Hand-over after the visit to the automation maker

They build handling and welding equipment and sell it through dealers, who set it up and repair it on site. They need a floor-standing six-axis robot arm, about 400 a year, for welding, dispensing and machine loading. It is a middle-priced product: cost matters, but a stopped line matters more.

What it must do:
- Carry 6 kg at the tool, centre of gravity up to 150 mm ahead of the tool face and 100 mm to the side. Also 10 kg of equipment on the forearm and 20 kg on the part that turns on the base.
- Reach 1,911 mm from the base's turning axis to the wrist centre.
- Put the front 600 mm of the arm, wrist straight, through a round opening of 220 mm.
- Swing through more than a full turn at the base. Forearm and tool face turn 300° each way; the wrist bends 115° each way.
- Reach 140°/s on the three main axes and 300°/s on the wrist axes.
- Return to a taught point within ±0.1 mm.
- Weigh no more than 270 kg.

Conditions: two shifts, halls up to 40 °C, spatter and hosing down, IP65.

Given interfaces: tool face to ISO 9409-1-40-4-M6. The maker's own cabinet takes 400 V three-phase, 7.3 kVA, and connects by one motor cable (rectangular connector, size 16 B) and one data cable (M23). The arm bolts to a floor plate, and a replacement must land in the same place.

Dealers must be able to change any motor on site and set the axis' zero again with ordinary workshop instruments.

The maker has turning, milling, sheet metal, welding, painting and assembly, and buys from foundries, forges, moulders, gear cutters, grinders, spring makers, electronics assemblers and the usual catalogue houses.

The designer's answer:

**What 6 kg asks at two metres**

I start with the arm stretched out level, because that sizes the shoulder. My mass estimates are 27 kg for the link arm, 40 kg for the forearm with its motors and 12 kg for the wrist. With the tool load and the 10 kg of equipment, the moment about the shoulder axis A2 is 9.81 × (27×0.34 + 40×0.75 + 12×1.55 + 6×1.92 + 10×0.94) ≈ 770 N m. About the elbow A3 it is some 230 N m.

A spring or gas balancer would take part of the 770 N m, but it adds a part that dealers must service. A 10 N m motor through a 125:1 cycloidal reducer gives about 1,000 N m continuously at 80% efficiency, and 2,400 N m at peak. That holds the arm unaided, so there is no balancer. A1 gets the same motor and reducer. It lifts no weight, but at full stretch it turns about 140 kg m², which 2,400 N m brings to speed in 0.16 s, the motor's own rotor aside. A3 has a 4.2 N m motor and a smaller 125:1 reducer, for 410 N m. The reducers' own angular-contact bearings carry the tilt, so none of these three joints needs a second bearing.

The reach is made up of 260 mm from A1 to A2, 680 mm of link arm, and a forearm 970 mm long and 35 mm offset: 260 + 680 + 970.6 = 1,911 mm.

**Three drives through a 220 mm hole**

The short way to drive a wrist is to put its motors beside it. Three motors of 76 mm square, packed as tightly as they go, fill a 196 mm circle, which leaves 12 mm all round for housing, plugs and cables. Their 9 kg would also hang far ahead of A3. I put them behind the elbow, where they help to balance the forearm, and send the drive forward through three shafts, one inside the other: tubes of 30 × 22 and 17 × 11 mm, and an 8 mm rod. The price is belts, six mitre gears and wrist axes that disturb each other, which the controller must correct.

The rod is 994 mm long and turns at up to 5,400 rpm. Held only at its ends it would whirl near 1,000 rpm. Two bearings inside the middle tube divide it into spans of about 330 mm, which raises that ninefold. A bearing can't be seated halfway down a long tube, so each tube is spliced where it holds one. The seat is bored just behind a socket, and the next length's spigot shuts the ring in.

The outer tube drives a hollow 80:1 strain-wave unit for A4. The middle tube goes by a mitre pair and a belt in the left side of the fork to a flat 80:1 unit for A5. The rod goes by mitre gears and a belt on the right to a 50:1 unit behind the tool face. With the load at its limits, A5 must hold 59 N × 0.283 m plus the swivel's own weight, about 19 N m, against 24 rated. A4 sees the same 19 N m against 34, and A6 needs 6 against 17. No wires pass the wrist, so A4 and A6 may turn ±350°.

**More than a full turn**

A fixed stop on the base can't allow a full turn. Here a pin under the column pushes a sliding stop along a Ø25 rod, and the stop's polyurethane rings meet the cheeks at ±186°. At peak torque the pin takes 2,400 / 0.193 = 12.4 kN. In its Ø24 neck, 34.5 mm above the contact, that is about 315 MPa, under the 345 of S355 in this thickness. This takes the contact at mid-height; at the pin's tip it would be 385 MPa, so the contact has to be worked out before release. In a crash the soft neck bends, and the pin is replaced.

The motor's pinion fills the middle of A1, so the leads can't rise there. They lie in two conduits that roll round the pedestal inside a sheet drum. Six motor leads and two earth wires fill 58% of a 36 mm bore, and the resolver leads 41% of a 23 mm one. Above, one conduit is clamped at the column, twice inside the link arm and again on the forearm. One free bend takes up A2 and the other A3, so nothing slides.

**Castings, bar and sheet**

At 400 a year, sand moulds and cores pay and die-casting tools don't. Weldments of these shapes would take many hours and distort. The base stands still, so it is ductile iron. Everything large that moves is cast in A356, with 1.2° of draft as a rule and 2 to 3 mm of stock on the main machined faces. The link arm is a box with 9 mm walls, closed between its two windows, because the forearm hangs to one side and twists it. Strength is not what sizes the forearm extension: about 120 N m on a Ø116 tube with a 6 mm wall gives 2 MPa. Stiffness and a sound casting decide.

The wrist housing, its rings and the bearing cartridges are turned from 6061-T6, the tool flange from tempered 42CrMo4, and the long shafts from C45. The fork's covers are milled from plate. The drum, duct and plates are laser-cut, then rolled or folded where needed. The boxes behind the drum are one casting, machined two ways: one for the motor connector, the other for the data socket and the resolver board.

Motors, reducers, belts, pulleys, mitre gears, bearings, seals and buffers are bought.

**Building it and opening it again**

The base gets its stop, oil drain hose and A1 reducer, then the column. The harness, duct, boxes and drum follow, then the A1 motor, the A2 drive, link arm and forearm. The three shafts are nested on a bench and slid in from the front, and the extension goes over them. The finished wrist is offered to their chamfered splines. The rear belts and motors come next, then the gauges, oil plugs and conduit clamps; the A4 and A5 motors slide ±1 mm to tension their belts.

Every motor comes off from outside. Each motor holds its axis' brake, so what hangs on A2 to A6 must be propped first, and the oil of A2 and A3 drained. Each axis has a sprung pin over a V-notch: a dial gauge, in a holder screwed on in place of its cap, finds zero at the bottom.

**Against the brief**

The tests named below all come before release.

- Payload and added equipment: met on the static moments above; the column's 20 kg loads no drive at rest, only the A1 reducer's bearings. Motion under full load and the tilt on the reducers' bearings to be tested, the tilt first compared with their ratings.
- Reach: met, 1,911 mm.
- Opening: met. The widest point is the cap of the A4 gauge, 96 mm from the axis, so a 193 mm circle clears the front 695 mm.
- Travel: met. A1 ±185°, A4 and A6 ±350°, A5 ±130°.
- Speed: 156°/s on the main axes and 335, 355 and 647°/s on the wrist meet the targets on paper. The A1 and A2 motors then run at 3,250 rpm, above the 2,865 at which 3 kW gives 10 N m, so this is to be tested under load.
- Repeatability: to be tested from one side. From both sides it is missed at full reach. The A1 pinion's spline has 0.2 mm of play, so that it tolerates the offset of two pilots. That is 0.2 / 10.5 / 125 × 2,026 mm = 0.31 mm at the tool face, or ±0.15 mm. A cycloidal reducer can itself lose 1 arcminute, another 0.59 mm, so less play alone is no cure: the controller must approach each taught point always from the same side. It is the maker's own, so he has to be asked, and his answer isn't in yet.
- Mass: met, 240 kg.
- IP65: to be tested. Only the A1 and A2 motors have an O-ring under their faces, and the oil rooms have no breather, so warm oil presses on the lip seals; how hard has to be worked out, and breathers added if they can't bear it. The other four motors' faces must be set in liquid gasket, which isn't in the model yet and is renewed whenever a motor is moved.
- Spatter: to be tested; the plastic conduit and the leads at the elbow lie bare, and the model has no cover for them, which must be added if spatter burns them.
- 40 °C: to be tested. Bearing seats in aluminium keep their grip for only about 35 K of warming. From 20 °C that ends at 55 °C, which working motors and gears will pass in such a hall, so the outer rings must be pressed in with retaining compound, which the model doesn't call for yet.
- 7.3 kVA: to be tested on a working cycle. The motors' ratings add up to 9.4 kW, so they can't all run at full power together.
- Tool face, both connectors and the 400 V supply: met. Floor plate: met, with holes for three M20 bolts and two Ø16 locating pins.
- Motor change: met. Zero setting: to be tested; an ordinary dial gauge does it, in a holder that has to come in the box, but is still to be modelled. This is a steel sleeve of Ø15 × 30 mm, no wider than the cap, so that it enters the right cover. It has an M12 × 1 thread at one end, and above that an 8 mm bore with a clamping screw for the gauge's stem.
- Two-shift life: to be tested. The pinions' teeth are tempered, not hardened, so their wear has to be worked out first, and the teeth nitrided if it is too fast.
- Price: not costed.

One more need is missed, and can't stay so: safe ends of travel. The buffers of A2, A3 and A5 are meant for the drive's torque and a slow overrun. At A2 the torque alone puts 2,400 / 0.141 = 17 kN on a Ø35 buffer; that it bears this isn't shown, and must be checked against its maker's limit. A crash at full speed destroys them, and only the controller's limits and the brakes prevent it. The arm could then strike someone. Stretched out, the masses above make about 85 kg m² about A2, and at 156°/s that is 0.5 × 85 × 2.72² ≈ 314 J, the motor's rotor aside. These axes need end stops that take such a blow, and the model doesn't have them. Their stroke, and the force that the castings and reducers must then bear, have to be worked out. Before release, a test must prove that they halt the arm, fully loaded, from full speed without the brakes, and A1's pin must pass the same test.

design.py (build123d, millimetres) builds the pieces and their assembly, and ends with product, the parts list, where each made piece names the folder of its shop programs. Its other words: bodies: what moves as one, the first standing still; joins: how the copies of a body hold; joints: a tree, each at 0 in the pose drawn; stops: copies that meet at the end of a range; couples: gears, screws, belts and cables; followers: pushed along until they touch; springs: their two ends; cables: drawn only; order: each copy with the way it comes from, and how far; show: about six seconds of the product at work; stands: false if it is held, hung or bolted down; mounted: what a wall, door or bench holds; pushed: stays until it is moved on; carries: the load of its use; yearly: how many are made in a year; spec: the ratings, loads, sizes and flows of such a product; drives: what moves each axis; tools: tool points with their payload. Part 1 of 6:

FILE: design.py
"""Six-axis long-reach industrial arm: 6 kg payload, 1911 mm reach."""
import math
from functools import cache
from typing import NamedTuple

from build123d import *


# ---------------------------------------------------------------- sizes

# Axes. The forearm points to -x, the link arm stands on the +y side.
A2_REACH, A2_HEIGHT = 260, 675
LINK_LENGTH = 680
FOREARM, FOREARM_DROP = 970, 35
HAND = 115  # wrist centre to flange face
DRAFT = 1.2  # sand castings
STOCK = 3  # on their machined faces
LEAD_IN = 0.8
FIT, WIDE_FIT = 0.015, 0.04  # a spigot's radius is this much under its bore's: a fine-bored one, and a large one that is milled or turned


class Motor(NamedTuple):
    side: float
    corner: float  # axis to the body's cut corners
    flange: float
    length: float
    pilot: float
    circle: float
    screw: float
    shaft: float
    shaft_length: float


class Cycloid(NamedTuple):
    flange: float
    thick: float
    circle: float
    screw: float
    body: float
    depth: float  # body behind the seat
    height: float  # output face above the seat
    output: float
    bolts: int
    dowels: float  # circle of the output's two dowels


class Key(NamedTuple):
    """A parallel key, DIN 6885 A."""
    width: float
    height: float
    length: float
    sunk: float  # in the shaft
    way: float  # depth of the keyway in the hub


class Lug(NamedTuple):
    """A curved lug that carries an axis' two buffers, and the link arm's block that meets them."""
    inner: float
    outer: float
    top: float  # y
    buffer_r: float
    buffer_y: float
    meets: tuple  # where the block touches a buffer, in degrees forward of the top
    block: tuple  # its radii
    block_half: float
    block_face: float  # y
    gauge_r: float


class Mitre(NamedTuple):
    module: float
    teeth: int
    face: float
    back: float  # apex to the back of the wheel
    screw: float  # apex to its set screw


MAIN_MOTOR = Motor(155, 81, 14, 203, 130, 185, 10, 24, 50)
ELBOW_MOTOR = Motor(126, 69, 10, 176, 110, 152, 8, 24, 50)
WRIST_MOTOR = Motor(76, 39, 8, 160, 60, 90, 5, 14, 30)
MOTOR_PILOT_LENGTH, MOTOR_CAP, MOTOR_SLIDE = 3.5, 14, 1  # the A4 and A5 motors slide so far each way, to tension their belts
PLUG_THREAD, PLUG_GRIP, PLUG_LENGTH, SOCKET_RISE = 23, 10, 42, 15  # M23 motor plugs
MAIN_GEAR = Cycloid(244, 22, 226, 10, 204, 38, 49, 176, 12, 148)
ELBOW_GEAR = Cycloid(196, 18, 178, 8, 158, 25, 40, 136, 8, 110)
CAP_D, CAP_WIDTH = 50, 8  # end cover in a reducer's bore
CASE_SCREWS, OUTPUT_CIRCLE, OUTPUT_PILOT, MAIN_RATIO = 16, 110, 80, 125
CLAMP_RING = (92, 128, 4)  # steel under the heads of the A1 and A2 output screws: bore, outside, thickness
OUTPUT_DOWEL, FLANGE_DOWEL, DOWEL_GRIP = (10, 24), (6, 16), 0.02  # diameter and length
DIAMONDS = {OUTPUT_DOWEL: (0, 3, 8), FLANGE_DOWEL: (0.02, 1, 5)}  # an output or flange is centred by its pilot; its dowels are diamond pins, which bear only round the axis: the head's undersize, land and waist
WRIST_RATIOS = {"A4": 80, "A5": 80, "A6": 50}
PINION_MODULE, PINION_TEETH, PINION_BACKLASH, PINION_LEAD = 1.5, 14, 0.2, 3.5  # the spline takes 0.09 of offset, more than the two pilots allow
PINION_SOCKET = (-15, 9)  # its two mouths, from the reducer's seat
PINION_HUB, PINION_LAND, PINION_NECK = 36, 25, 17
PINION_STEPS = (6, 64, 84, 96, 143)  # from the motor's seat: hub, seal land, neck, teeth, tip
PINION_KEY, MOTOR_KEY, SMALL_KEY = Key(8, 7, 25, 4, 3.3), Key(5, 5, 12, 3, 2.3), Key(3, 3, 10, 1.8, 1.4)
PINION_KEY_AT, MOTOR_KEY_AT = 22.5, 11  # from the motor's seat to the key's middle

# Base
FOOT_LOBE, FOOT_LOBE_HALF, FOOT_WAIST, FOOT_HEIGHT, FOOT_FLOOR = 274, 64, 228, 40, 16
FLOOR_BOLT_R, FLOOR_BOLT_HOLE, FLOOR_BOLT_SEAT = 246, 22, 24
LOCATING_HOLE, LOCATING_ANGLE = 16, 44  # for the two pins of the stand
PAD_D, PAD_HEIGHT, DRAIN_CIRCLE = 54, 2, 344  # machined feet, and drain holes in the cable trough
PEDESTAL_R, PEDESTAL_WALL = 124, 10
COLLAR_TOP = 62
DRUM_R, DRUM_SHEET, DRUM_TOP, DRUM_ENDS = 212, 2, 381, (19.5, 179.8)  # a half's ends, in degrees from the rear
DRUM_SCREW_ANGLES, DRUM_SCREW_Z, SEAM_SCREW_Z, SEAM_ANGLE = (52, 110, 165), 51, (125, 295), 3
DRUM_OPENING = (47.5, 314)  # degrees from the rear and height; a half is cut away inside the duct, so that the leads pass and it comes off with the duct in place
STRIP_WIDTH, STRIP_THICK = 40, 6
PILLAR_FRONT, PILLAR_BACK, PILLAR_HALF, PILLAR_TOP = 207, 260, 41, 378
# The trailing stop slides on a rod across the pillar's head. The column's pin pushes it from side to side, and its buffers meet the cheeks at 186 degrees.
STOP_X, STOP_Z, STOP_ROD, STOP_TRAVEL, STOP_CHEEK = 232, 352, 25, 42, 28
STOP_THICK, STOP_FOOT, STOP_REACH, STOP_TOOTH = 20, 30, 50, 18  # the tooth lies under the rod's axis
STOP_SLEEVE, STOP_BUFFER = (33, 13), (50, 25)  # diameter and length; the sleeve bottoms before the buffer bursts
STOP_BUFFER_BORE = 32  # the buffer is stretched over the sleeve
STOP_PIN_D, STOP_PIN_NECK, STOP_PIN_R, STOP_PIN_Z, PIN_LOCK_Z = 32, 24, 193, (336, 382, 448), 423  # heights of its tip, shoulder and head, and of its set screw
PIN_BOSS_R, PIN_BOSS_Z, TOE_BLEND = 26, (386, 458), 20  # the pin sits in a boss in the column's toe
DRAIN_X, DRAIN_Z, DRAIN_THREAD, DRAIN_HOSE, DRAIN_BEND = 60, 76, 14, (8, 12), 45  # a hose leads the A1 oil from its room's floor to a plug in the pillar's back
LOOP_R, LOOP_ANGLE, LOOP_RISE, LOOP_STACK, HANGER = 164, 85, 31, 38, 60  # two conduits in the drum, one inside the other's bend, and their two clamps
CONDUIT_D, DATA_CONDUIT_D, CONDUIT_CLAMP = 42, 28, (71, 30, 58)  # bores 36 and 23; the clamp is DIN 3015-1, group 5
MOTOR_LEAD, RESOLVER_LEAD, EARTH_WIRE = 11, 6, 4  # 4 x 1.5 + 2 x 1 mm2, screened; 4 x 2 x 0.14 mm2, screened; 4 mm2
GLAND_THREAD, GLAND_HEX, GLAND_LENGTH, GLAND_CIRCLE = 40, 45, 36, 14  # the plugs pass the gland's hole
CUT_OUT, CUT_OUT_SCREWS = (86, 36, 6), (103, 32)  # of a heavy-duty connector of size 16 B, and of the entry frames that are made to fit it; the last is the corner's radius
ENTRY_FRAME, ENTRY_GRIP, ENTRY_PITCH = (120, 58, 17), 12, (14, 9)  # a split frame with a row of thick and a row of thin leads
BOX_ROWS, PLATE_ROWS = (8, -8), (11.5, 1)  # from the frame's middle; the plate's rows lie toward A1, so that the leads hang clear of the trailing stop's tooth
DUCT_HALF, DUCT_FRONT, DUCT_LOW, DUCT_HIGH, DUCT_SHEET = 156, 148, 44, 312, 3
BOX_X, BOX_Z, BOX_WIDTH, BOX_HEIGHT, BOX_DEPTH, BOX_WALL, BOX_FLOOR, BOX_SEAT = 216, 196, 140, 160, 68, 5, 8, 6.5
LID_THICK, BOX_BACK = 3, 67
GASKET_THICK, GASKET_GAP, SPACER_D = 2, 1.4, 7  # the lid is screwed down on spacers, and squeezes the foam by 30%
BOARD_SIZE, BOARD_HOLES, BOARD_THICK, STANDOFF, BOX_BOSS = (96, 116), (86, 106), 1.6, 8, 15
BOARD_INLET, BOARD_SLOT = (28, 0), 22  # socket of the X31 lead, and the way for the resolver leads
BOARD_SOCKETS = [(u, v) for v in (50, -50) for u in (-24, 0, 24)]  # one for each resolver lead

# Column
COLUMN_FACE = 385
A1_SEAT = COLUMN_FACE - MAIN_GEAR.height
OIL_FLOOR = A1_SEAT - 60
DISC_R, DISC_LOW, DISC_TOP, PAD_TOP = 268, 390, 405, 417
A1_FLOOR, A1_MOTOR_SEAT = 406, 442
CUP_R, CUP_WALL = 143, 10
SHOULDER_R, SHOULDER_NEAR, A2_SEAT, A2_MOTOR_SEAT = 142, -45, 55, -57
A2_LUG = Lug(130, 165, 112, 141, 94, (126.5, 293.5), (124, 172), 18, 74, 159)
GAUGE_LUG_TOP, FILLER_X, FILLER_TOP = 848, -222, 832
A1_GAUGE_R, A1_NOTCH_Z = 268, 386
EYES, EYE_THREAD, EYE_SEAT = ((-75, -188), (-75, 188), (156, -126)), 16, 422
HARNESS_R, HARNESS_ANGLE, GLAND_HOLE, PLATE_SHEET = 176, 38, 40.3, 3
SHOULDER_GROOVE = (127, 4)  # round the motor's pad: radius and depth
A2_ROOM_R, A2_ROOM, A2_ROOM_CORNER, A2_ROOM_FILLET = 129, (-30, 26), 30, 8  # the oil room: its radius and its ends in y; it is flat at the rear, where the cup's wall passes
MOTOR_RING, MOTOR_GROOVE, GROOVE_DEPTH = (139, 3), (138, 146), 2.3  # O-ring under the A1 and A2 motors
A1_FILLER_R, A1_FILLER_ANGLE, A1_FILLER_Z, A2_DRAIN = 84, -12, 428, (110, 245)
BUFFER, WRIST_BUFFER = (35, 20, 8), (25, 18, 6)  # diameter, height, stud

# Link arm
LINK_FACE, LINK_PARTING, LINK_R, LINK_LEAN, LINK_WALL = 125, 131, 92, 14, 9
LINK_BACK = ((-100, 180), (0, 215), (120, 260), (230, 276), (400, 271), (520, 254), (680, 202), (780, 160))  # along it, and y
LINK_WINDOW, LINK_WINDOW_TIP, LINK_WINDOW_LENGTH, HUB_FLOOR = 66.5, 36, 150, 20
BLOCK_PAD, BLOCK_FILLET, BLOCK_RIB = ((72, 60), (46, 186), 116), 4, (12, 165)  # under the A2 block: half widths along the arm, and y; two ribs behind each block: thickness and y
LINK_CLAMP_Y, CLAMP_BOSS = 180, 16  # under each window a conduit clamp stands on two bosses of a rib: their top and diameter
A2_FACE = A2_SEAT + MAIN_GEAR.height

# Arm housing, from A3
A3_SEAT, A3_MOTOR_SEAT, BARREL_R, A3_WALL = 81, -47, 103, 48
A3_FACE = A3_SEAT + ELBOW_GEAR.height
A3_LUG = Lug(105, 143, 121, 121, 103.5, (41.5, 115.4), (106, 152), 16, 72, 142)
A3_HEEL, A3_SEAL = 6, 35  # the block lands on metal after so much squash, before the extension reaches the shoulder; y of the pinion's seal
ARM_NOSE, ARM_REAR, ARM_STEP, ARM_WALL, REAR_WALL = 390, 175, 26, 7, 10
ARM_ROWS = (  # x, half width, bottom, top, corner radius
    (-372, 55, -91, 21, 52), (-310, 54, -91, 21, 49), (-250, 54, -92, 22, 45), (-190, 53, -94, 28, 41), (-130, 51, -99, 41, 36),
    (-70, 48, -108, 60, 30), (-10, 46, -123, 81, 24), (50, 45, -148, 91, 20), (115, 45, -173, 96, 16), (ARM_REAR + STOCK, 45, -176, 100, 14))
ARM_BOSSES = ((-260, 0, 26, 8), (-200, 18, 36, 8), (-72, 26, 70, 6), (-4, 0, 104, 8), (134, 14, 106, 8))  # x, half the distance of their two holes, top, thread
MOTOR_PITCH, BULKHEAD, NOSE_PILOT, NOSE_R = 95, (88, 104), 90, 78
REAR_BEARING, SNAP_GROOVE, SNAP_THICK = 93, 43.2, 1.5  # the outer shaft's fixed bearing, and the ring behind it
STEADY_THICK, STEADY_FLOAT, SPIGOT = 9, 0.5, 4  # disc of its middle bearing, free to follow the shaft behind the extension's spigot
BELT_WINDOW, WINDOW_FACE = 131, 48  # capped; through it the rear belts are laid on and checked, and the pulleys' set screws reached
A3_FILLER_TILT, A3_FILLER_TURN = 7, 40
TAPER_PLUG = (12, 10)  # thread and length of the A3 filler's plug, DIN 906: it seals in its thread, and has no head to bear on the boss's cast face

# Extension and long shafts
EXTENSION, EXTENSION_FLANGE, EXTENSION_WALL, RING_CIRCLE, RING_SCREWS = 300, 14, 6, 143, 20
EXTENSION_ROWS = ((58, 20), (59, 60), (61, 115), (64.5, 165), (71, 215), (78, 265), (80, 285))  # radius, along it
RIB_R, RIB_END, WRIST_R, WRIST_PILOT = 65, (73.5, 240), 80, 110
SPLINE_MODULE, SPLINE_LENGTH, SPLINE_NECK, END_PLAY, GEAR_FLOOR = 0.5, 15, 8, 1, 26
SPLINE_BACKLASH, SPLINE_LEAD, MOTOR_SOCKET = 0.04, 1.2, 12.5
OUTER_SHAFT, MIDDLE_SHAFT, INNER_SHAFT = (30, 22), (17, 11), (8, 0)  # outside, bore
# The shafts run in one another on ball bearings. The longest free spans whirl at 9,000 rpm and more; the shafts turn at 5,400 at most.
# Each tube is spliced where it holds a bearing, so that the seat is bored just behind a socket, and the next length's spigot shuts the ring in.
SPLICES = {OUTER_SHAFT: (26.5, 20, 23, 4), MIDDLE_SHAFT: (14, 14, 12, 3.5)}  # diameter and depth of the socket, and of the bearing's seat
A4_SPLICE, A5_SPLICES, SPLICE_GRIP, SPLICE_PLAY = -360, (-162, -524), 0.04, 0.1  # from A3
A6_TIP_D, A6_TIP_CONE = 7, 2  # the inner shaft's front spline passes its seal without touching the lip
BELT_PITCH, BELT_BACK, REAR_TEETH, REAR_BELT, WRIST_TEETH, WRIST_BELT = 5, 0.58, 32, 10, 16, 10  # T5
A5_BELT_X = 148.5  # middle of the belt, from A3; the A4 belt lies one step ahead

# Wrist, from the wrist centre toward the elbow
WRIST_JOINT = FOREARM - ARM_NOSE - EXTENSION
HOUSING_R, HOUSING_FRONT, HOUSING_BORE, HOUSING_WEB, SEAL_RING, SEAL_CIRCLE = 64, 230, 104, 10, 10, 117
A4_SEAT, A4_BODY, A4_DEPTH, A4_FLANGE, A4_THICK, A4_CIRCLE = 240, 74, 25.5, 95, 8, 84
A4_NECK, WEAR_SLEEVE, A4_GAUGE_X, A4_GAUGE_FLAT = 94, 18, 238.5, 61
A4_FACE, A4_OUTPUT_CIRCLE, A4_PILOT, A4_INPUT = 19, 52, 42, 40
FORK_HALF, FORK_GAP, FORK_BOSS, FORK_HUB, FORK_TAIL, FORK_WAIST, FORK_CROTCH, FORK_NECK, FORK_LENGTH = 58, 46, 37.5, 47, 35, 700, 108, 213, 180
A5_BUFFER_Z, BELT_ROOM, PULLEY_ROOM, A5_GAUGE_AT, A6_GAUGE_X = 31, 28.6, 32, (40, -45), -67
FORK_PLUG, SWIVEL_PLUG = (168, 59), 44.5  # where the mitre gears' fluid grease is changed
COVER_THICK, COVER_SLOPE, COVER_POCKET, COVER_ROOM, KIDNEY_R, KIDNEY_DEPTH = 19, 16, 12.7, 14.5, 32, 5
COVER_GASKET, COVER_GAP = 1, 0.8  # as cut and as squeezed
COVER_SLOT, COVER_RING = (9, 2), (44, 50, 1)  # width and depth on the left; diameters and depth on the right
KIDNEY_ANGLES, KIDNEY_SWEEP, KIDNEY_WIDTH = (45, 135, 225, 315), 12, 9
A5_CROSS, A6_CROSS, A5_BELT, A6_BELT = 178, 158, 440, 400  # cross shafts, and their belts' lengths
IDLER_D, IDLER_BORE, IDLER_THROW, A5_IDLER, A6_IDLER = 26, 17, 2.5, (112, 8), (118, 10)  # on an eccentric, which takes up 2 mm of belt
FORK_MITRE, SWIVEL_MITRE = Mitre(1.5, 25, 8, 22, 26), Mitre(1, 25, 5, 15, 20.5)
CARTRIDGE_D, CARTRIDGE_FLANGE, CARTRIDGE_CIRCLE = 40, 56, 48
CARTRIDGE_STEPS = (28, 31, 50, FORK_HALF)  # from the apex: nose, inner bearing, seat, back
# Seals of the two gear rooms, as shaft, outside and width; all have their lips toward the gears.
CROSS_SEAL, HUB_SEAL, INNER_SEAL, TRUNNION_SEAL = (13, 20, 5), (25, 35, 5), (8, 18, 5), (40, 52, 5)
CROSS_SEAL_AT, INNER_SEAL_AT, A5_HUB_END, TRUNNION_NOSE, A5_CAP = 46, 15, 36, 24, 7  # from the apex; the last is the width of the cover toward the A5 reducer
RING_CORD, RING_GROOVE, CARTRIDGE_GROOVE, HOLDER_GROOVE = 2, (1.6, 2.7), 43, 206  # O-rings round the cartridges and the holder: cord, depth and width, places
STUB_D, STUB_START, STUB_END = 10, 9, 72.5
BEARING_GRIP, LARGE_GRIP, SEAL_GRIP = 0.005, 0.01, 0.08  # journals are k5, to 18 mm and above; a seal that turns with its seat is so much larger than that
SEAT_GRIP = 0.0005  # an aluminium seat is this share under its outer ring, 0.02 at most (N7), and grips until it is 35 K warmer
BOND_PLAY = 0.02  # under a ring that is slid on and bonded with retaining compound
COLLAR_D = 12.8  # bears on the inner ring of a bearing
PULLEY_Y = 65.75  # middle of the wrist belts
FLAT_BODY, FLAT_FLANGE, FLAT_THICK, FLAT_CIRCLE, FLAT_FACE, FLAT_PILOT = 66, 84, 6, 76, 26, 24  # flat strain wave units
GENERATOR_HUB, PILOT_BEARING, A5_SEAL = (-0.5, 17), (19, 5), 76
END_WASHER = (4.3, 12, 2.5)  # spans a generator's bore: hole, outside, thickness
A5_SEAT, A6_SEAT, A5_OUTPUT_CIRCLE, A5_WALL = 50, 76, 36, 14.5
SWIVEL_R, SWIVEL_HALF, SWIVEL_NECK, SWIVEL_NOSE = 46, 36, 35, 44
NOSE_RING, NOSE_RING_R = 25, 39.5
TOOL_CIRCLE, TOOL_PILOT, TOOL_RECESS, TOOL_COLLAR = 40, 50, 25, 56  # ISO 9409-1-40-4-M6
# A gauge cartridge's sprung pin stands just clear of the next link. A dial gauge, screwed on in place of the cap, presses it down, and finds the axis' zero at the bottom of a notch.
GAUGE_D, GAUGE_COLLAR, GAUGE_HEIGHT, GAUGE_SHANK, GAUGE_THREAD, GAUGE_CAP = 14, 3, 8.5, 20, 10, 12
GAUGE_PIN, GAUGE_REACH, GAUGE_GAP, GAUGE_TIP, GAUGE_SPRING = 3, 28, 1, 0.6, (-6, 5)
GAUGE_COIL = (0.3, 3.9, 14, 13)  # wire, outside, active coils, free length; 0.2 to 0.4 N, less than a dial gauge's own force
GAUGE_KNURL, GAUGE_PLATE, GAUGE_SCREWS = (15, 20), (44, 16, 2), 34  # the cap's diameter and top; the plate under a cartridge, and its screws' distance
NOTCH_WHEEL = (26, 8)  # on the A6 input shaft
NOTCH_LENGTH, NOTCH_DEPTH, NOTCH_FLOOR = 3, 1, 0.1
GAUGE_STAND = GAUGE_REACH + GAUGE_GAP  # from a cartridge's seat to the notched face

PITCH = {3: 0.5, 4: 0.7, 5: 0.8, 6: 1, 8: 1.25, 10: 1.5, 12: 1.5, 14: 1.5, 16: 2, 40: 1.5}
CLEARANCE = {3: 3.4, 4: 4.5, 5: 5.5, 6: 6.6, 8: 9, 10: 11}
HEAD = {3: (5.5, 2.5), 4: (7, 3), 5: (8.5, 4), 6: (10, 5), 8: (13, 6), 10: (16, 8)}  # ISO 4762: diameter, key

# ---------------------------------------------------------------- modelling aids

WAYS = {"+X": (1, 0, 0), "-X": (-1, 0, 0), "+Y": (0, 1, 0), "-Y": (0, -1, 0), "+Z": (0, 0, 1), "-Z": (0, 0, -1)}
ON = (Align.CENTER, Align.CENTER, Align.MIN)
CUT = Mode.SUBTRACT


def facing(way, x=0, y=0, z=0, turn=0):
    """The plane through a point that looks along an axis, turned about it."""
    normal = Vector(WAYS[way])
    across = Vector(0, 1, 0) if "X" in way else Vector(1, 0, 0)
    return Plane((x, y, z), across.rotate(Axis((0, 0, 0), normal), turn), normal)


def polar(r, angle):
    return r * math.cos(math.radians(angle)), r * math.sin(math.radians(angle))


def ring(d, count, start=0):
    return [polar(d / 2, start + k * 360 / count) for k in range(count)]


def corners(width, height):
    return [(u * width / 2, v * height / 2) for u, v in ((1, 1), (-1, 1), (-1, -1), (1, -1))]


def radial(r, angle, z):
    """The plane that touches an upright cylinder."""
    return Plane((*polar(r, angle), z), (0, 0, 1), (*polar(1, angle), 0))


def outline(points, plane=Plane.XY):
    """A face from corners (u, v); a third number rounds the corner, or chamfers it if it is negative."""
    spots, runs = [Vector(p[0], p[1]) for p in points], []
    for k, (p, spot) in enumerate(zip(points, spots)):
        size = p[2] if len(p) > 2 else 0
        a, b = (spots[k - 1] - spot).normalized(), (spots[(k + 1) % len(spots)] - spot).normalized()
        half = math.radians(a.get_angle(b)) / 2
        back = size / math.tan(half) if size > 0 else -size
        crown = spot + (a + b).normalized() * (size / math.sin(half) - size) if size > 0 else None
        runs.append((spot + a * back, crown, spot + b * back))
    edges = []
    for (start, crown, end), following in zip(runs, runs[1:] + runs[:1]):
        if (end - start).length > 1e-6:
            edges.append(Edge.make_line(start, end) if crown is None else Edge.make_three_point_arc(start, crown, end))
        if (following[0] - end).length > 1e-6:
            edges.append(Edge.make_line(end, following[0]))
    return Face(Wire(edges)).moved(plane.location)


def spin(points, plane=Plane.XY, mode=Mode.ADD):
    """Revolves the half section (radius, height) about the plane's normal."""
    revolve(outline(points, Plane(plane.origin, plane.x_dir, -plane.y_dir)), Axis(plane.origin, plane.z_dir), mode=mode)


def rod(d, low, high, plane=Plane.XY, mode=Mode.ADD):
    add(Solid.make_cylinder(d / 2, high - low, plane.offset(low)), mode=mode)


def side(y=0):
    """The side view: u along x, v along z."""
    return Plane.XZ.offset(-y)


def drafted(face, near, far, mode=Mode.ADD):
    """A side view drawn from the parting y = 0 out to both sides, with draft."""
    for y in (near, far):
        if y:
            extrude(face, abs(y), dir=(0, math.copysign(1, y), 0), taper=DRAFT, mode=mode)


def hollowed(face, inner, outer):
    """A drafted pocket from y = outer in to y = inner."""
    extrude(face.moved(Pos(0, outer, 0)), abs(outer - inner), dir=(0, math.copysign(1, inner - outer), 0), taper=DRAFT, mode=CUT)


def two_circles(r1, r2, length, hollow=0, plane=Plane.XY):
    """Two circles along u, joined by tangents or by arcs of radius hollow."""
    if hollow:
        u = ((r1 + hollow) ** 2 - (r2 + hollow) ** 2 + length**2) / (2 * length)
        centre = Vector(u, math.sqrt((r1 + hollow) ** 2 - u * u))
        a, b = centre.normalized(), (centre - Vector(length, 0)).normalized()
    else:
        a = b = Vector((r1 - r2) / length, math.sqrt(1 - ((r1 - r2) / length) ** 2))
    p, q = a * r1, Vector(length, 0) + b * r2
    top = Edge.make_three_point_arc(p, centre - (a + b).normalized() * hollow, q) if hollow else Edge.make_line(p, q)
    ends = [Edge.make_three_point_arc(s, tip, (s.X, -s.Y)) for s, tip in ((q, (length + r2, 0)), (p, (-r1, 0)))]
    return Face(Wire([top, ends[0], top.mirror(Plane.XZ), ends[1]])).moved(plane.location)


def sector(inner, outer, start, end, x=0, z=0):
    """Part of a ring in the side view; angles count from the top toward the front."""
    def at(r, angle):
        return Vector(*polar(r, 90 + angle)) + Vector(x, z)
    arcs = [Edge.make_three_point_arc(at(r, start), at(r, (start + end) / 2), at(r, end)) for r in (inner, outer)]
    return Face(Wire(arcs + [Edge.make_line(at(inner, a), at(outer, a)) for a in (start, end)])).moved(side().location)


def half_tooth(module, teeth, r, thinner):
    """Half the angle of an involute tooth of 20 degrees at radius r."""
    base = module * teeth / 2 * math.cos(math.radians(20))
    inv = lambda a: math.tan(a) - a
    return (math.pi * module / 2 - thinner) / (module * teeth) + inv(math.radians(20)) - inv(math.acos(min(base / r, 1)))


@cache
def toothed(module, teeth, backlash=0.0):
    """The section of a spur gear or spline; with backlash, of the socket that takes it."""
    pitch, clear = module * teeth / 2, 0.1 * module * bool(backlash)
    root, tip = pitch - 1.25 * module + 2 * clear, pitch + module + clear
    start = max(root, pitch * math.cos(math.radians(20)))  # under the base circle the flank is radial
    radii, edges = (root, start, start + 0.42 * (tip - start), tip), []
    for k in range(teeth):
        up, down, following = ([Vector(polar(r, 360 * n / teeth + way * math.degrees(half_tooth(module, teeth, r, -backlash)))) for r in radii] for n, way in ((k, -1), (k, 1), (k + 1, -1)))
        edges += [Edge.make_three_point_arc(*up[1:]), Edge.make_three_point_arc(up[3], polar(tip, 360 * k / teeth), down[3]), Edge.make_three_point_arc(*down[:0:-1]), Edge.make_line(down[0], following[0])]
        edges += [Edge.make_line(*flank[:2]) for flank in (up, down) if start > root]
    return Face(Wire(edges))


def spline_teeth(d):
    return round(d / SPLINE_MODULE) - 2


def spline_socket(d, mouth, floor):
    """With a countersunk mouth."""
    inward = math.copysign(1, floor - mouth)
    extrude(toothed(SPLINE_MODULE, spline_teeth(d), SPLINE_BACKLASH).moved(Pos(0, 0, mouth)), abs(floor - mouth), dir=(0, 0, inward), mode=CUT)
    spin([(0, mouth), (d / 2 + 0.2, mouth), (d / 2 - SPLINE_LEAD, mouth + inward * SPLINE_LEAD), (0, mouth + inward * SPLINE_LEAD)], mode=CUT)


def key_seat(key, d, z, longer=0):
    """The room of a key on the +x side of a shaft; longer runs it out toward -z."""
    with BuildPart(mode=Mode.PRIVATE) as seat:
        with BuildSketch(Plane.YZ.offset(d / 2 - key.sunk)):
            with Locations((0, z - longer / 2)):
                SlotOverall(key.length + longer, key.width, rotation=90)
        extrude(amount=key.height)
    return seat.part


def keyed_bore(key, d, low, high):
    rod(d + 0.02, low, high, mode=CUT)
    with Locations((0, 0, low)):
        Box(d / 2 + key.way, key.width + 0.02, high - low, align=(Align.MIN, Align.CENTER, Align.MIN), mode=CUT)


def held(d):
    """The seat of a bearing's outer ring in aluminium."""
    return d - min(round(SEAT_GRIP * d, 2), 0.02)


class Holes(NamedTuple):
    """Like holes that go down from a seat. kind: drill, tap, ream, flat (flat floor), seat (a fit with a lead-in), face (stock above the seat), groove (in a face), undercut (in a bore), slot (a face from one spot to the other) or notch (a V along the seat's x)."""
    seat: Plane
    spots: list
    d: float
    depth: float
    kind: str = "drill"
    through: bool = False
    cored: float = 0  # diameter that is open before the cut; of a groove, its inner one
    above: float = 0  # metal that stands above the seat
    point: float = 0.36  # of the drill, as a share of its radius


def bore(seat, d, depth, kind="seat", **more):
    return Holes(seat, [(0, 0)], d, depth, kind, **more)


def tapped_depth(holes):
    """How deep the tap drill goes."""
    return holes.depth + (0 if holes.through else 3 * PITCH[holes.d])


def machine(cuts):
    """Cuts the holes, seats and faces of a table from the piece being built."""
    tools = []
    for h in cuts.values():
        r, top = h.d / 2, 0 if h.kind == "undercut" else h.above + 0.5
        if h.kind == "notch":
            half = h.depth + top
            vee = Solid.extrude_taper(two_circles(half, half, h.d, plane=Plane(origin=(-r, 0, top))), (0, 0, NOTCH_FLOOR / 2 - half), 45)
            tools += [vee.moved(h.seat.location * Pos(*spot)) for spot in h.spots]
            continue
        if h.kind == "slot":
            (start, _), (end, _) = h.spots
            tools.append(Solid.extrude(two_circles(r, r, end - start, plane=Plane(origin=(start, 0, 0))), (0, 0, top)).moved(h.seat.location))
            continue
        if h.kind == "tap" and not h.through:
            core = r - PITCH[h.d] / 2
            shape = [(r, top), (r, -h.depth), (core, -h.depth), (core, -tapped_depth(h)), (0, -tapped_depth(h) - h.point * core)]
        elif h.kind == "seat":
            lead = min(LEAD_IN, h.d / 50)
            shape = [(r + lead, top), (r + lead, 0), (r, -lead), (r, -h.depth), (0, -h.depth)]
        else:
            point = h.point * r if h.kind in ("drill", "ream") and not h.through else 0
            shape = [(r, top), (r, -h.depth), (0, -h.depth - point)]
        section = [(h.cored / 2, top), *shape[:2], (h.cored / 2, -h.depth)] if h.kind == "groove" else [(0, top), *shape]
        tool = Solid.revolve(outline(section, Plane.XZ), 360, Axis.Z)
        tools += [tool.moved(h.seat.location * Pos(*spot)) for spot in h.spots]
    if tools:
        add(tools, mode=CUT)


def faced(seat, d, cored=0, above=STOCK + 1, spots=((0, 0),)):
    return Holes(seat, list(spots), d, 0, "face", cored=cored, above=above)


def notch(seat, spot=(0, 0), above=0):
    return Holes(seat, [spot], NOTCH_LENGTH, NOTCH_DEPTH, "notch", above=above)


def gauge_cuts(axis, face, wall, above=2):
    """The flat of a gauge's plate, and the threads of its cartridge and its two screws."""
    half = GAUGE_PLATE[0] / 2 - 9.5
    return {f"{axis} gauge seat": Holes(face, [(-half, 0), (half, 0)], 20, 0, "slot", above=above), f"{axis} gauge": bore(face, GAUGE_THREAD, wall, "tap", through=True),
            f"{axis} gauge screws": Holes(face, ring(GAUGE_SCREWS, 2), 3, 7, "tap")}


def dowel_seats(seat, spots, size, **more):
    """Tight holes for half of each dowel."""
    return Holes(seat, spots, size[0] - DOWEL_GRIP, size[1] / 2 + 1, "ream", **more)


def output_dowels(gear, way=1):
    return ring(gear.dowels, 2, way * 180 / gear.bolts)


def seats(holes, above=0):
    """Where the screws of a pattern stand, their heads so far above its seat."""
    return [holes.seat.location * Pos(*spot, above) for spot in holes.spots]


# ---------------------------------------------------------------- base

DRUM_INSIDE = DRUM_R - DRUM_SHEET
DRUM_SCREWS = [radial(DRUM_INSIDE, way * angle, DRUM_SCREW_Z) for way in (1, -1) for angle in DRUM_SCREW_ANGLES]
STOP_ROOM = STOP_TRAVEL + STOP_THICK / 2 + STOP_BUFFER[1]  # from the middle to a cheek
STOP_HEAD, STOP_FLOOR = STOP_ROOM + STOP_CHEEK, STOP_Z - STOP_FOOT
BASE_EARTH = facing("-Y", STOP_X, -PILLAR_HALF, 140, turn=90)
DUCT_SCREWS = [(way * 20, z) for way in (1, -1) for z in (90, 270)]
DRAIN = facing("+X", PILLAR_BACK, z=DRAIN_Z)
OIL_WALL = 12  # under the oil room
FLOOR_BOLTS = ring(2 * FLOOR_BOLT_R, 3, 60)
BASE_CUTS = {
    "drain holes": Holes(facing("+Z", z=FOOT_FLOOR), ring(DRAIN_CIRCLE, 12, 15), CLEARANCE[6], FOOT_FLOOR - PAD_HEIGHT, through=True),
    "feet": faced(facing("-Z"), PAD_D + 3, spots=FLOOR_BOLTS),
    "reducer face": faced(facing("+Z", z=A1_SEAT), 2 * PEDESTAL_R + 8, cored=190),
    "reducer seat": bore(facing("+Z", z=A1_SEAT), MAIN_GEAR.body, MAIN_GEAR.depth + 2, cored=190),
    "reducer screws": Holes(facing("+Z", z=A1_SEAT), ring(MAIN_GEAR.circle, CASE_SCREWS, 180 / CASE_SCREWS), 10, 20.5, "tap"),
    "bolt seats": faced(facing("+Z", z=FLOOR_BOLT_SEAT), 44, above=15, spots=FLOOR_BOLTS),
    "floor bolts": Holes(facing("+Z", z=FLOOR_BOLT_SEAT), FLOOR_BOLTS, FLOOR_BOLT_HOLE, FLOOR_BOLT_SEAT, through=True),
    "locating holes": Holes(facing("-Z", z=PAD_HEIGHT), [polar(FLOOR_BOLT_R, way * LOCATING_ANGLE) for way in (1, -1)], LOCATING_HOLE, FOOT_HEIGHT - PAD_HEIGHT, "ream", through=True),
    "way of the stop": faced(facing("+Z", STOP_X, z=STOP_FLOOR), 54, above=2, spots=[(0, 16 * k) for k in range(-3, 4)]),
    **{f"stop rod {way}": bore(facing(way, STOP_X, WAYS[way][1] * STOP_HEAD, STOP_Z), STOP_ROD, STOP_CHEEK, "ream", through=True) for way in ("+Y", "-Y")},
    "rod lock": bore(facing("+Z", STOP_X, STOP_HEAD - STOP_CHEEK / 2, PILLAR_TOP), 6, 15, "tap", through=True),
    "A1 notch face": faced(facing("+Z", A1_GAUGE_R, z=A1_NOTCH_Z), 40),
    "A1 notch": notch(facing("+Z", A1_GAUGE_R, z=A1_NOTCH_Z)),
    "loop clamp": bore(facing("+Z", *polar(LOOP_R, LOOP_ANGLE), FOOT_FLOOR, turn=LOOP_ANGLE), 6, FOOT_FLOOR - PAD_HEIGHT, "tap", through=True),
    "earth screw": bore(BASE_EARTH, 5, 10, "tap"),
    "duct screws": Holes(facing("+X", PILLAR_BACK), DUCT_SCREWS, 6, 12, "tap"),
    "oil outlet": bore(facing("+Z", DRAIN_X, z=OIL_FLOOR), DRAIN_THREAD, OIL_WALL, "tap", through=True),
    "oil drain": bore(DRAIN, DRAIN_THREAD, PILLAR_BACK - PILLAR_FRONT, "tap", through=True),
    "way of the hose": bore(DRAIN, DRAIN_THREAD - PITCH[DRAIN_THREAD], PILLAR_BACK - PEDESTAL_R + PEDESTAL_WALL, "drill", through=True),
    **{f"drum screw {k + 1}": bore(seat, 5, 13, "tap", through=True) for k, seat in enumerate(DRUM_SCREWS)},
}


def pedestal_r(z):
    return PEDESTAL_R + (A1_SEAT - z) * math.tan(math.radians(DRAFT))


@cache
def stop_head():
    """The pillar's head: two cheeks for the stop's rod, and behind them the post of the A1 notch."""
    half = [(PILLAR_HALF - 12, STOP_FLOOR - 78), (STOP_HEAD, STOP_FLOOR - 18, 10), (STOP_HEAD, PILLAR_TOP, 4), (STOP_ROOM, PILLAR_TOP, 2), (STOP_ROOM, STOP_FLOOR + 2, 2)]
    plan = [(PILLAR_FRONT, STOP_HEAD, 4), (PILLAR_BACK - 8, STOP_HEAD, 6), (PILLAR_BACK, STOP_ROOM - 20)]
    post = [(PILLAR_BACK - 6, DUCT_HIGH), (PILLAR_BACK, DUCT_HIGH), (A1_GAUGE_R + 8, DUCT_HIGH + 20, 6), (A1_GAUGE_R + 8, A1_NOTCH_Z + 2), (PILLAR_BACK, A1_NOTCH_Z + 2), (PILLAR_BACK, STOP_FLOOR), (PILLAR_BACK - 6, STOP_FLOOR)]
    with BuildPart() as head:
        extrude(outline(half + [(-p[0], *p[1:]) for p in half[::-1]], Plane.YZ.offset(PILLAR_FRONT)), PILLAR_BACK - PILLAR_FRONT, dir=(1, 0, 0))
        extrude(outline(plan + [(p[0], -p[1], *p[2:]) for p in plan[::-1]]), 400, dir=(0, 0, 1), mode=Mode.INTERSECT)
        extrude(outline(post, side(-15)), 30, dir=(0, 1, 0))
    return head.part


@cache
def base_body():
    lobe = [(FOOT_LOBE, -FOOT_LOBE_HALF, 36), (FOOT_LOBE, FOOT_LOBE_HALF, 36), (*polar(FOOT_WAIST + 6, 60), 330)]
    foot = [(*tuple(Vector(u, v).rotate(Axis.Z, turn))[:2], r) for turn in (60, 180, 300) for u, v, r in lobe]
    floor, top = OIL_FLOOR, A1_SEAT + STOCK
    with BuildPart() as base:
        extrude(outline(foot, Plane.XY.offset(PAD_HEIGHT)), FOOT_HEIGHT - PAD_HEIGHT, dir=(0, 0, 1), taper=5)
        for u, v in FLOOR_BOLTS:
            spin([(0, -STOCK), (PAD_D / 2 - 1, -STOCK), (PAD_D / 2, PAD_HEIGHT), (0, PAD_HEIGHT)], facing("+Z", u, v))
        spin([(DRUM_R + 8, FOOT_HEIGHT), (320, FOOT_HEIGHT - 22), (320, 60), (DRUM_R + 8, 60)], mode=CUT)  # the lobes fall away outward
        spin([(0, 20), (DRUM_INSIDE + 0.35, 20), (DRUM_INSIDE - 0.45, COLLAR_TOP, 2), (0, COLLAR_TOP)])  # collar for the drum
        extrude(outline([(PILLAR_FRONT + 6 + u, v, 4) for u, v in corners(46, 2 * PILLAR_HALF + 4)], Plane.XY.offset(20)), COLLAR_TOP - 23, dir=(0, 0, 1), taper=DRAFT)  # ties the pillar to it
        spin([(0, FOOT_FLOOR), (196, FOOT_FLOOR, 8), (199, COLLAR_TOP + 1), (0, COLLAR_TOP + 1)], mode=CUT)  # trough of the cable loop
        spin([(0, PAD_HEIGHT), (150, PAD_HEIGHT), (150, FOOT_FLOOR), (pedestal_r(FOOT_FLOOR), FOOT_FLOOR, 8), (pedestal_r(top), top), (0, top)])
        spin([(0, floor), (MAIN_GEAR.body / 2 - 4.5, floor, 4), (MAIN_GEAR.body / 2 - 2.5, top + 1), (0, top + 1)], mode=CUT)  # oil room
        pillar = [(PILLAR_FRONT, -PILLAR_HALF, 12), (PILLAR_BACK + 9, -PILLAR_HALF, 12), (PILLAR_BACK + 9, PILLAR_HALF, 12), (PILLAR_FRONT, PILLAR_HALF, 12)]
        extrude(outline(pillar, Plane.XY.offset(PAD_HEIGHT)), STOP_FLOOR - 10 - PAD_HEIGHT, dir=(0, 0, 1))
        with Locations((PILLAR_BACK, 0, 0)):
            Box(20, 100, 400, align=(Align.MIN, Align.CENTER, Align.MIN), mode=CUT)  # face for the duct
        add(stop_head())
    return base.part


@cache
def base_room():
    """The hollow of the pedestal, with its core's print."""
    foot, head = pedestal_r(-5) - PEDESTAL_WALL - 3, pedestal_r(OIL_FLOOR) - PEDESTAL_WALL
    with BuildPart() as room:
        spin([(0, -60), (foot - 6, -60), (foot, PAD_HEIGHT), (head, OIL_FLOOR - OIL_WALL, 10), (0, OIL_FLOOR - OIL_WALL)])
    return room.part


@cache
def make_base_frame():
    with BuildPart() as base:
        add(base_body())
        add(base_room(), mode=CUT)
        machine(BASE_CUTS)
    return base.part


DRUM_HOLES, SEAM_HOLES = [(angle, DRUM_SCREW_Z) for angle in DRUM_SCREW_ANGLES], [(180 - SEAM_ANGLE, z) for z in SEAM_SCREW_Z]


def drum_shell(holes):
    section = outline([(DRUM_INSIDE, FOOT_HEIGHT), (DRUM_R, FOOT_HEIGHT), (DRUM_R, DRUM_TOP), (DRUM_INSIDE, DRUM_TOP)], Plane.XZ)
    revolve(section.rotate(Axis.Z, DRUM_ENDS[0]), Axis.Z, DRUM_ENDS[1] - DRUM_ENDS[0])
    revolve(outline([(DRUM_R + u, v) for u, v in corners(12, 2 * DRUM_OPENING[1])], Plane.XZ), Axis.Z, DRUM_OPENING[0], mode=CUT)
    for angle, z in holes:
        rod(CLEARANCE[5], -1, 4, radial(DRUM_INSIDE, angle, z), CUT)


@cache
def make_drum_right():
    with BuildPart() as drum:
        drum_shell(DRUM_HOLES)
    return drum.part


@cache
def make_drum_left():
    with BuildPart() as drum:
        drum_shell(DRUM_HOLES + SEAM_HOLES)
        mirror(about=Plane.XZ, mode=Mode.REPLACE)
    return drum.part


STRIP_Z = (COLLAR_TOP + 8, STOP_PIN_Z[0] - 6)
STRIP_SWEEP = math.degrees(STRIP_WIDTH / DRUM_INSIDE)
STRIP_CUTS = {f"screw {k + 1}": bore(radial(DRUM_INSIDE, -angle, z), 5, STRIP_THICK + 0.5, "tap", through=True) for k, (angle, z) in enumerate(SEAM_HOLES)}


@cache
def make_seam_strip():  # welded into the right half
    with BuildPart() as strip:
        section = outline([(DRUM_INSIDE - STRIP_THICK, STRIP_Z[0]), (DRUM_INSIDE, STRIP_Z[0]), (DRUM_INSIDE, STRIP_Z[1]), (DRUM_INSIDE - STRIP_THICK, STRIP_Z[1])], Plane.XZ)
        revolve(section.rotate(Axis.Z, 180 - STRIP_SWEEP / 2), Axis.Z, STRIP_SWEEP)
        machine(STRIP_CUTS)
    return strip.part


STOP_HALF = STOP_THICK / 2 + STOP_SLEEVE[1]
STOP_CUTS = {"bore": bore(facing("+Z", z=STOP_HALF), STOP_ROD, 2 * STOP_HALF, through=True)}
ROD_R = STOP_ROD / 2 - 0.03
ROD_SECTION = [(0, -STOP_HEAD), (ROD_R, -STOP_HEAD, -1.5), (ROD_R, STOP_HEAD, -1.5), (0, STOP_HEAD)]


def stop_outline():
    """A block as wide as the buffers, with a foot that keeps it from turning, and the tooth that the pin meets."""
    r, foot = STOP_BUFFER[0] / 2, STOP_FOOT - 0.2
    return outline([(-STOP_REACH, -STOP_TOOTH, 3), (-r, -STOP_TOOTH, 6.5), (-r, -foot, -4), (r, -foot, -4), (r, r, 10), (-r, r, 4), (-r, 0, 6.5), (-STOP_REACH, 0, 3)])


@cache
def make_trailing_stop():
    with BuildPart() as stop:
        extrude(stop_outline(), STOP_THICK / 2, both=True)
        rod(STOP_SLEEVE[0], -STOP_HALF, STOP_HALF)
        machine(STOP_CUTS)
    return stop.part


@cache
def make_stop_rod():
    return turned(ROD_SECTION)


PIN_R = STOP_PIN_D / 2 - FIT
PIN_SECTION = [(0, STOP_PIN_Z[0]), (STOP_PIN_NECK / 2, STOP_PIN_Z[0], -1), (STOP_PIN_NECK / 2, STOP_PIN_Z[1] - 3), (PIN_R, STOP_PIN_Z[1] + 3), (PIN_R, STOP_PIN_Z[2], -1.5), (0, STOP_PIN_Z[2])]
PIN_GROOVE = (STOP_PIN_D - 4, PIN_LOCK_Z - 3.5, PIN_LOCK_Z + 3.5)


@cache
def make_stop_pin():  # a slip fit, held by a set screw in its groove
    return turned(PIN_SECTION, groove=PIN_GROOVE)


DUCT_BEND = 3  # inside radius
DUCT_FLAPS, FLAP_END = ((DUCT_HIGH, 1, STOP_HEAD + 4), (DUCT_LOW, -1, PILLAR_HALF + 4)), DUCT_HALF - 2 * DUCT_SHEET - 1  # height, side and inner edge; the flaps lie between the pillar and the sides
BOX_SCREWS, BOX_PORT_X, CLINCH_HOLE = corners(78, 72), -8, 6.4
GLAND_WAY, FRAME_WAY, PLUG_WAY = 56, (ENTRY_FRAME[1] + 4, ENTRY_FRAME[0] + 4), 24  # openings in the duct
BOX_SCREW_X = BOX_X + BOX_PORT_X
DUCT_CUTS = {name: Holes(facing(way, BOX_SCREW_X, y, BOX_Z), BOX_SCREWS, CLINCH_HOLE, DUCT_SHEET, through=True) for name, way, y in (("right box", "+Y", DUCT_HALF), ("left box", "-Y", -DUCT_HALF))}

@cache
def make_cable_duct():
    back, t, r = PILLAR_BACK + DUCT_SHEET, DUCT_SHEET, DUCT_BEND
    with BuildPart() as duct:
        plan = [(DUCT_FRONT, DUCT_HALF), (back, DUCT_HALF, r + t), (back, -DUCT_HALF, r + t), (DUCT_FRONT, -DUCT_HALF)]
        plan += [(DUCT_FRONT, t - DUCT_HALF), (back - t, t - DUCT_HALF, r), (back - t, DUCT_HALF - t, r), (DUCT_FRONT, DUCT_HALF - t)]
        extrude(outline(plan, Plane.XY.offset(DUCT_LOW + r + t)), DUCT_HIGH - DUCT_LOW - 2 * (r + t), dir=(0, 0, 1))
        for z, up, inner in DUCT_FLAPS:
            flap = [(DUCT_FRONT, z), (back, z, r + t), (back, z - up * (r + t)), (back - t, z - up * (r + t)), (back - t, z - up * t, r), (DUCT_FRONT, z - up * t)]
            for way in (1, -1):
                extrude(outline(flap, side(way * inner)), FLAP_END - inner, dir=(0, way, 0))
            rod(2 * DRUM_R + 4, -t - 0.5, 0.5, facing("+Z" if up > 0 else "-Z", z=z), CUT)
        rod(GLAND_WAY, 0, DUCT_HALF + 1, facing("+Y", BOX_SCREW_X, z=BOX_Z), CUT)
        extrude(outline([(BOX_SCREW_X + u, BOX_Z + v, 4) for u, v in corners(*FRAME_WAY)], side()), DUCT_HALF + 1, dir=(0, -1, 0), mode=CUT)
        rod(PLUG_WAY, -1, t + 1, DRAIN, CUT)
        machine({"pillar screws": Holes(facing("+X", back), DUCT_SCREWS, CLEARANCE[6], t, through=True), **DUCT_CUTS})
    return duct.part


LID_SCREWS, CONNECTOR_Z = corners(BOX_WIDTH - 18, BOX_HEIGHT - 16), 37
SOCKET_BORE, SOCKET_FLANGE, SOCKET_SCREWS = 20, 28, 22.6  # M23 panel socket
EARTH_SPOT = (-48, 0)
CONNECTOR_SEAT, ENTRY_SEAT = facing("+X", BOX_BACK, z=CONNECTOR_Z), facing("-Z", BOX_PORT_X, turn=90)
BOX_CUTS = {
    "floor face": faced(facing("-Z"), 230, above=2.5),
    "rim": faced(facing("+Z", z=BOX_DEPTH), 230, above=2.5),
    "lid screws": Holes(facing("+Z", z=BOX_DEPTH), LID_SCREWS, 4, 10, "tap"),
    "screw seats": faced(facing("+Z", BOX_PORT_X, z=BOX_SEAT), 12, above=2, spots=BOX_SCREWS),
    "duct screws": Holes(facing("-Z", BOX_PORT_X), BOX_SCREWS, CLEARANCE[5], BOX_FLOOR, through=True),
}
# The holes for the frame, the earth screw and the standoffs end blind in bosses; every hole that goes through lies under a gasket or a bonded seal.
SIDE_BOX_CUTS = {
    **BOX_CUTS,
    "frame screws": Holes(ENTRY_SEAT, corners(*CUT_OUT_SCREWS), 5, 9.5, "tap"),
    "earth seat": faced(facing("+Z", *EARTH_SPOT, BOX_BOSS), 16, above=2),
    "earth screw": bore(facing("+Z", *EARTH_SPOT, BOX_BOSS), 5, 8, "tap"),
    "connector screws": Holes(CONNECTOR_SEAT, corners(*CUT_OUT_SCREWS), 4, 8, "tap", through=True),
}
DATA_BOX_CUTS = {
    **BOX_CUTS,
    "gland seat": faced(facing("+Z", BOX_PORT_X, z=BOX_SEAT), 56, above=2),
    "cable gland": bore(facing("-Z", BOX_PORT_X), GLAND_HOLE, BOX_FLOOR + 0.5, "flat", through=True),
    "standoff seats": faced(facing("+Z", z=BOX_BOSS), 14, above=2, spots=corners(*BOARD_HOLES)),
    "standoffs": Holes(facing("+Z", z=BOX_BOSS), corners(*BOARD_HOLES), 3, 7, "tap"),
    "connector port": bore(CONNECTOR_SEAT, SOCKET_BORE, 10, "flat", through=True),
    "connector screws": Holes(CONNECTOR_SEAT, corners(SOCKET_SCREWS, SOCKET_SCREWS), 3, 8, "tap", through=True),
}


def cut_out(plane=Plane.XY):
    return outline([(u, v, CUT_OUT[2]) for u, v in corners(*CUT_OUT[:2])], plane)


def box_outline(grow=0.0, plane=Plane.XY):
    return outline([(u, v, 8 + grow) for u, v in corners(BOX_WIDTH + 2 * grow, BOX_HEIGHT + 2 * grow)], plane)


def box_room(plane=Plane.XY):
    """The inside at the rim, with a post in each corner."""
    u, v, post = BOX_WIDTH / 2 - BOX_WALL, BOX_HEIGHT / 2 - BOX_WALL, 10
    corner = [(0, -post, 4), (-post, -post, 5), (-post, 0, 4)]
    points = [((u - (4 if a > 0 else 0) + du) * a, (v + dv) * b, r) for a, b in corners(2, 2) for du, dv, r in corner[:: int(a * b)]]
    return outline(points, plane)


@cache
def box_casting():
    top = Plane.XY.offset(BOX_DEPTH + 2)
    with BuildPart() as box:
        extrude(box_outline(1.5, Plane.XY.offset(-2)), BOX_DEPTH + 4, dir=(0, 0, 1), taper=DRAFT)
        extrude(box_room(top), BOX_DEPTH + 2 - BOX_FLOOR, dir=(0, 0, -1), taper=1.5, mode=CUT)
        fillet(box.edges().filter_by_position(Axis.Z, BOX_FLOOR - 0.1, BOX_FLOOR + 0.1), 2)
        bosses = [(*spot, 5.5) for spot in corners(*BOARD_HOLES)] + [(BOX_PORT_X + v, u, 6.5) for u, v in corners(*CUT_OUT_SCREWS)] + [(*EARTH_SPOT, 7)]
        for u, v, r in bosses:
            spin([(0, BOX_FLOOR - 1), (r + 0.8, BOX_FLOOR - 1), (r, BOX_BOSS + 1.5), (0, BOX_BOSS + 1.5)], facing("+Z", u, v))
    return box.part


def machined_box(cuts, windows=()):
    with BuildPart() as box:
        add(box_casting())
        with Locations((BOX_BACK, 0, -5)):
            Box(10, 200, 90, align=(Align.MIN, Align.CENTER, Align.MIN), mode=CUT)  # face for the connector
        machine(cuts)
        for seat in windows:
            extrude(cut_out(seat), BOX_FLOOR + 1, dir=-seat.z_dir, mode=CUT)
    return box.part


@cache
def make_side_box():
    return machined_box(SIDE_BOX_CUTS, (ENTRY_SEAT, CONNECTOR_SEAT))


@cache
def make_data_box():
    return machined_box(DATA_BOX_CUTS)


def lid_outline():
    return outline([(u if u < 0 else BOX_BACK, v, 8) for u, v in corners(BOX_WIDTH, BOX_HEIGHT)])


@cache
def make_box_lid():
    with BuildPart() as lid:
        extrude(lid_outline(), LID_THICK, dir=(0, 0, 1))
        with Locations(*[(u, v, LID_THICK) for u, v in LID_SCREWS]):
            Hole(CLEARANCE[4] / 2)
    return lid.part


@cache
def make_box_gasket():
    with BuildPart() as gasket:
        extrude(lid_outline(), GASKET_THICK, dir=(0, 0, 1))
        extrude(box_room(), GASKET_THICK, dir=(0, 0, 1), mode=CUT)
        with Locations(*[(u, v, GASKET_THICK) for u, v in LID_SCREWS]):
            Hole(SPACER_D / 2)
    return gasket.part


def board_rim(width, height, slot):
    """The outline, with a slot from the front edge to past the gland."""
    first, second, third, fourth = corners(width, height)
    gland, half = BOX_PORT_X, slot / 2
    upper = [(second[0], half), (gland + half / 2, half), (gland + half, half / 2)]
    return [first, second, *upper, *[(u, -v) for u, v in upper[::-1]], third, fourth]


@cache
def make_resolver_board():
    with BuildPart() as board:
        with BuildSketch():
            Polygon(*board_rim(*BOARD_SIZE, BOARD_SLOT), align=None)
            with Locations(*corners(*BOARD_HOLES)):
                Circle(1.6, mode=CUT)
        extrude(amount=BOARD_THICK)
    return board.part


# ---------------------------------------------------------------- column

def buffer_seats(lug, x=0, z=0):
    """The two end faces of a stop lug, looking away from it; each lies parallel to the block that meets its buffer."""
    planes = []
    for angle, way in zip(lug.meets, (-1, 1)):
        out, along = (Vector(u, 0, v) for u, v in (polar(1, 90 + angle), polar(way, 180 + angle)))
        planes.append(Plane(Vector(x, lug.buffer_y, z) + out * lug.buffer_r - along * (lug.block_half + BUFFER[1]), (0, 1, 0), along))
    return planes


def trim(seat, low=-200, offset=0):
    """Cuts a lug's end back to a buffer's seat; low counts along y from the buffer."""
    with Locations(seat.location * Pos(low, 0, offset)):
        Box(400, 90, 45, align=(Align.MIN, Align.CENTER, Align.MIN), mode=CUT)


def buffer_holes(places):
    return {f"buffer {k + 1}": bore(seat, BUFFER[2], 2 * BUFFER[2] + 2, "tap", above=0.5) for k, seat in enumerate(places)}


def motor_screws(seat, motor, depth, **more):
    return Holes(seat, ring(motor.circle, 4, 45), motor.screw, depth, "tap", **more)


def shoulder(way, y):
    return facing(way, -A2_REACH, y, A2_HEIGHT)


A2_BUFFERS = [Plane(seat.location * Rot(0, DRAFT, 0)) for seat in buffer_seats(A2_LUG, -A2_REACH, A2_HEIGHT)]  # the lug runs under the hub
A1_GAUGE = facing("+Z", A1_GAUGE_R, z=A1_NOTCH_Z + GAUGE_STAND)
PLATE_STAND = GAUGE_STAND - GAUGE_PLATE[2]  # from the face under a gauge's plate to the notched face
A2_GAUGE = facing("-Y", -A2_REACH, A2_LUG.block_face - PLATE_STAND, A2_HEIGHT + A2_LUG.gauge_r)
GAUGE_LUG = PLATE_STAND - 2  # thick; the block passes beside it
COLUMN_EARTH = facing("+Z", 205, -12, PAD_TOP - 0.8, turn=120)
PLATE_SCREWS = [(228, 22), (78, 232), (62, 160)]
CLAMP_SCREWS = 52
COLUMN_CLAMP = facing("+Z", -10, 224, DISC_TOP - 1, turn=90)
A1_FILLER = radial(A1_FILLER_R, A1_FILLER_ANGLE, A1_FILLER_Z)
COLUMN_CUTS = {
    "A1 face": faced(facing("-Z", z=COLUMN_FACE), 196, cored=70),
    "A1 pilot": bore(facing("-Z", z=COLUMN_FACE), OUTPUT_PILOT, 25, cored=70, through=True),
    "A1 screws": Holes(facing("-Z", z=COLUMN_FACE), ring(OUTPUT_CIRCLE, MAIN_GEAR.bolts), CLEARANCE[10], A1_FLOOR - COLUMN_FACE + 1, through=True),
    "A1 dowels": dowel_seats(facing("-Z", z=COLUMN_FACE), output_dowels(MAIN_GEAR, -1), OUTPUT_DOWEL),
    "stop pin": bore(facing("-Z", -STOP_PIN_R, z=PIN_BOSS_Z[0]), STOP_PIN_D, STOP_PIN_Z[2] - PIN_BOSS_Z[0]),
    "pin lock": bore(facing("-X", -STOP_PIN_R - PIN_BOSS_R, z=PIN_LOCK_Z), 6, PIN_BOSS_R - STOP_PIN_D / 2 + 1, "tap", through=True),
    "loop hanger": bore(facing("-Z", *polar(LOOP_R, LOOP_ANGLE), DISC_LOW, turn=-LOOP_ANGLE), 6, DISC_TOP - DISC_LOW, "tap", through=True),
    "eye seats": faced(facing("+Z", z=EYE_SEAT), 46, spots=EYES),
    "eye bolts": Holes(facing("+Z", z=EYE_SEAT), list(EYES), EYE_THREAD, EYE_SEAT - DISC_LOW, "tap", through=True),
    "earth seat": faced(COLUMN_EARTH, 12, above=2),
    "earth screw": bore(COLUMN_EARTH, 5, 10, "tap"),
    "plate screws": Holes(facing("-Z", z=DISC_LOW), [(u, -v) for u, v in PLATE_SCREWS], 5, PAD_TOP - DISC_LOW, "tap", through=True),
    "A1 motor face": faced(facing("+Z", z=A1_MOTOR_SEAT), 160, cored=120),
    "A1 motor ears": faced(facing("+Z", z=A1_MOTOR_SEAT), 36, spots=ring(MAIN_MOTOR.circle - 6, 4, 45)),
    "A1 motor seat": bore(facing("+Z", z=A1_MOTOR_SEAT), MAIN_MOTOR.pilot, A1_MOTOR_SEAT - A1_FLOOR, cored=70),
    "A1 motor screws": motor_screws(facing("+Z", z=A1_MOTOR_SEAT), MAIN_MOTOR, 18.5),
    "A1 O-ring groove": bore(facing("+Z", z=A1_MOTOR_SEAT), MOTOR_GROOVE[1], GROOVE_DEPTH, "groove", cored=MOTOR_GROOVE[0]),
    "way to the A1 filler": bore(A1_FILLER.offset(CUP_R - A1_FILLER_R), 19, CUP_WALL + 2, "drill", through=True, above=1),
    "A1 filler": bore(A1_FILLER, 12, 22, "tap", through=True),
    "clamp face": faced(COLUMN_CLAMP, 80),
    "clamp screws": Holes(COLUMN_CLAMP, [(-CLAMP_SCREWS / 2, 0), (CLAMP_SCREWS / 2, 0)], 6, 14, "tap", through=True),
    "filler face": faced(facing("+Z", FILLER_X, z=FILLER_TOP), 32),
    "A2 filler": bore(facing("+Z", FILLER_X, z=FILLER_TOP), 12, 36, "tap", through=True),
    "A1 gauge seat": faced(A1_GAUGE, 20, above=2),
    "A1 gauge": bore(A1_GAUGE, GAUGE_THREAD, A1_GAUGE.origin.Z - DISC_LOW, "tap", through=True),
    "A2 face": faced(shoulder("+Y", A2_SEAT), MAIN_GEAR.flange + 8, cored=190),
    "A2 seat": bore(shoulder("+Y", A2_SEAT), MAIN_GEAR.body, 30, cored=190, through=True),
    "A2 screws": Holes(shoulder("+Y", A2_SEAT), ring(MAIN_GEAR.circle, CASE_SCREWS, 180 / CASE_SCREWS), 10, 20.5, "tap"),
    "A2 motor face": faced(shoulder("-Y", A2_MOTOR_SEAT), 232, cored=120),
    "A2 motor seat": bore(shoulder("-Y", A2_MOTOR_SEAT), MAIN_MOTOR.pilot, 30, cored=120, through=True),
    "A2 motor screws": motor_screws(shoulder("-Y", A2_MOTOR_SEAT), MAIN_MOTOR, 18.5),
    "A2 O-ring groove": bore(shoulder("-Y", A2_MOTOR_SEAT), MOTOR_GROOVE[1], GROOVE_DEPTH, "groove", cored=MOTOR_GROOVE[0]),
    "A2 drain": Holes(shoulder("-Y", SHOULDER_NEAR - 4), [polar(*A2_DRAIN)], 12, 20, "tap", through=True),
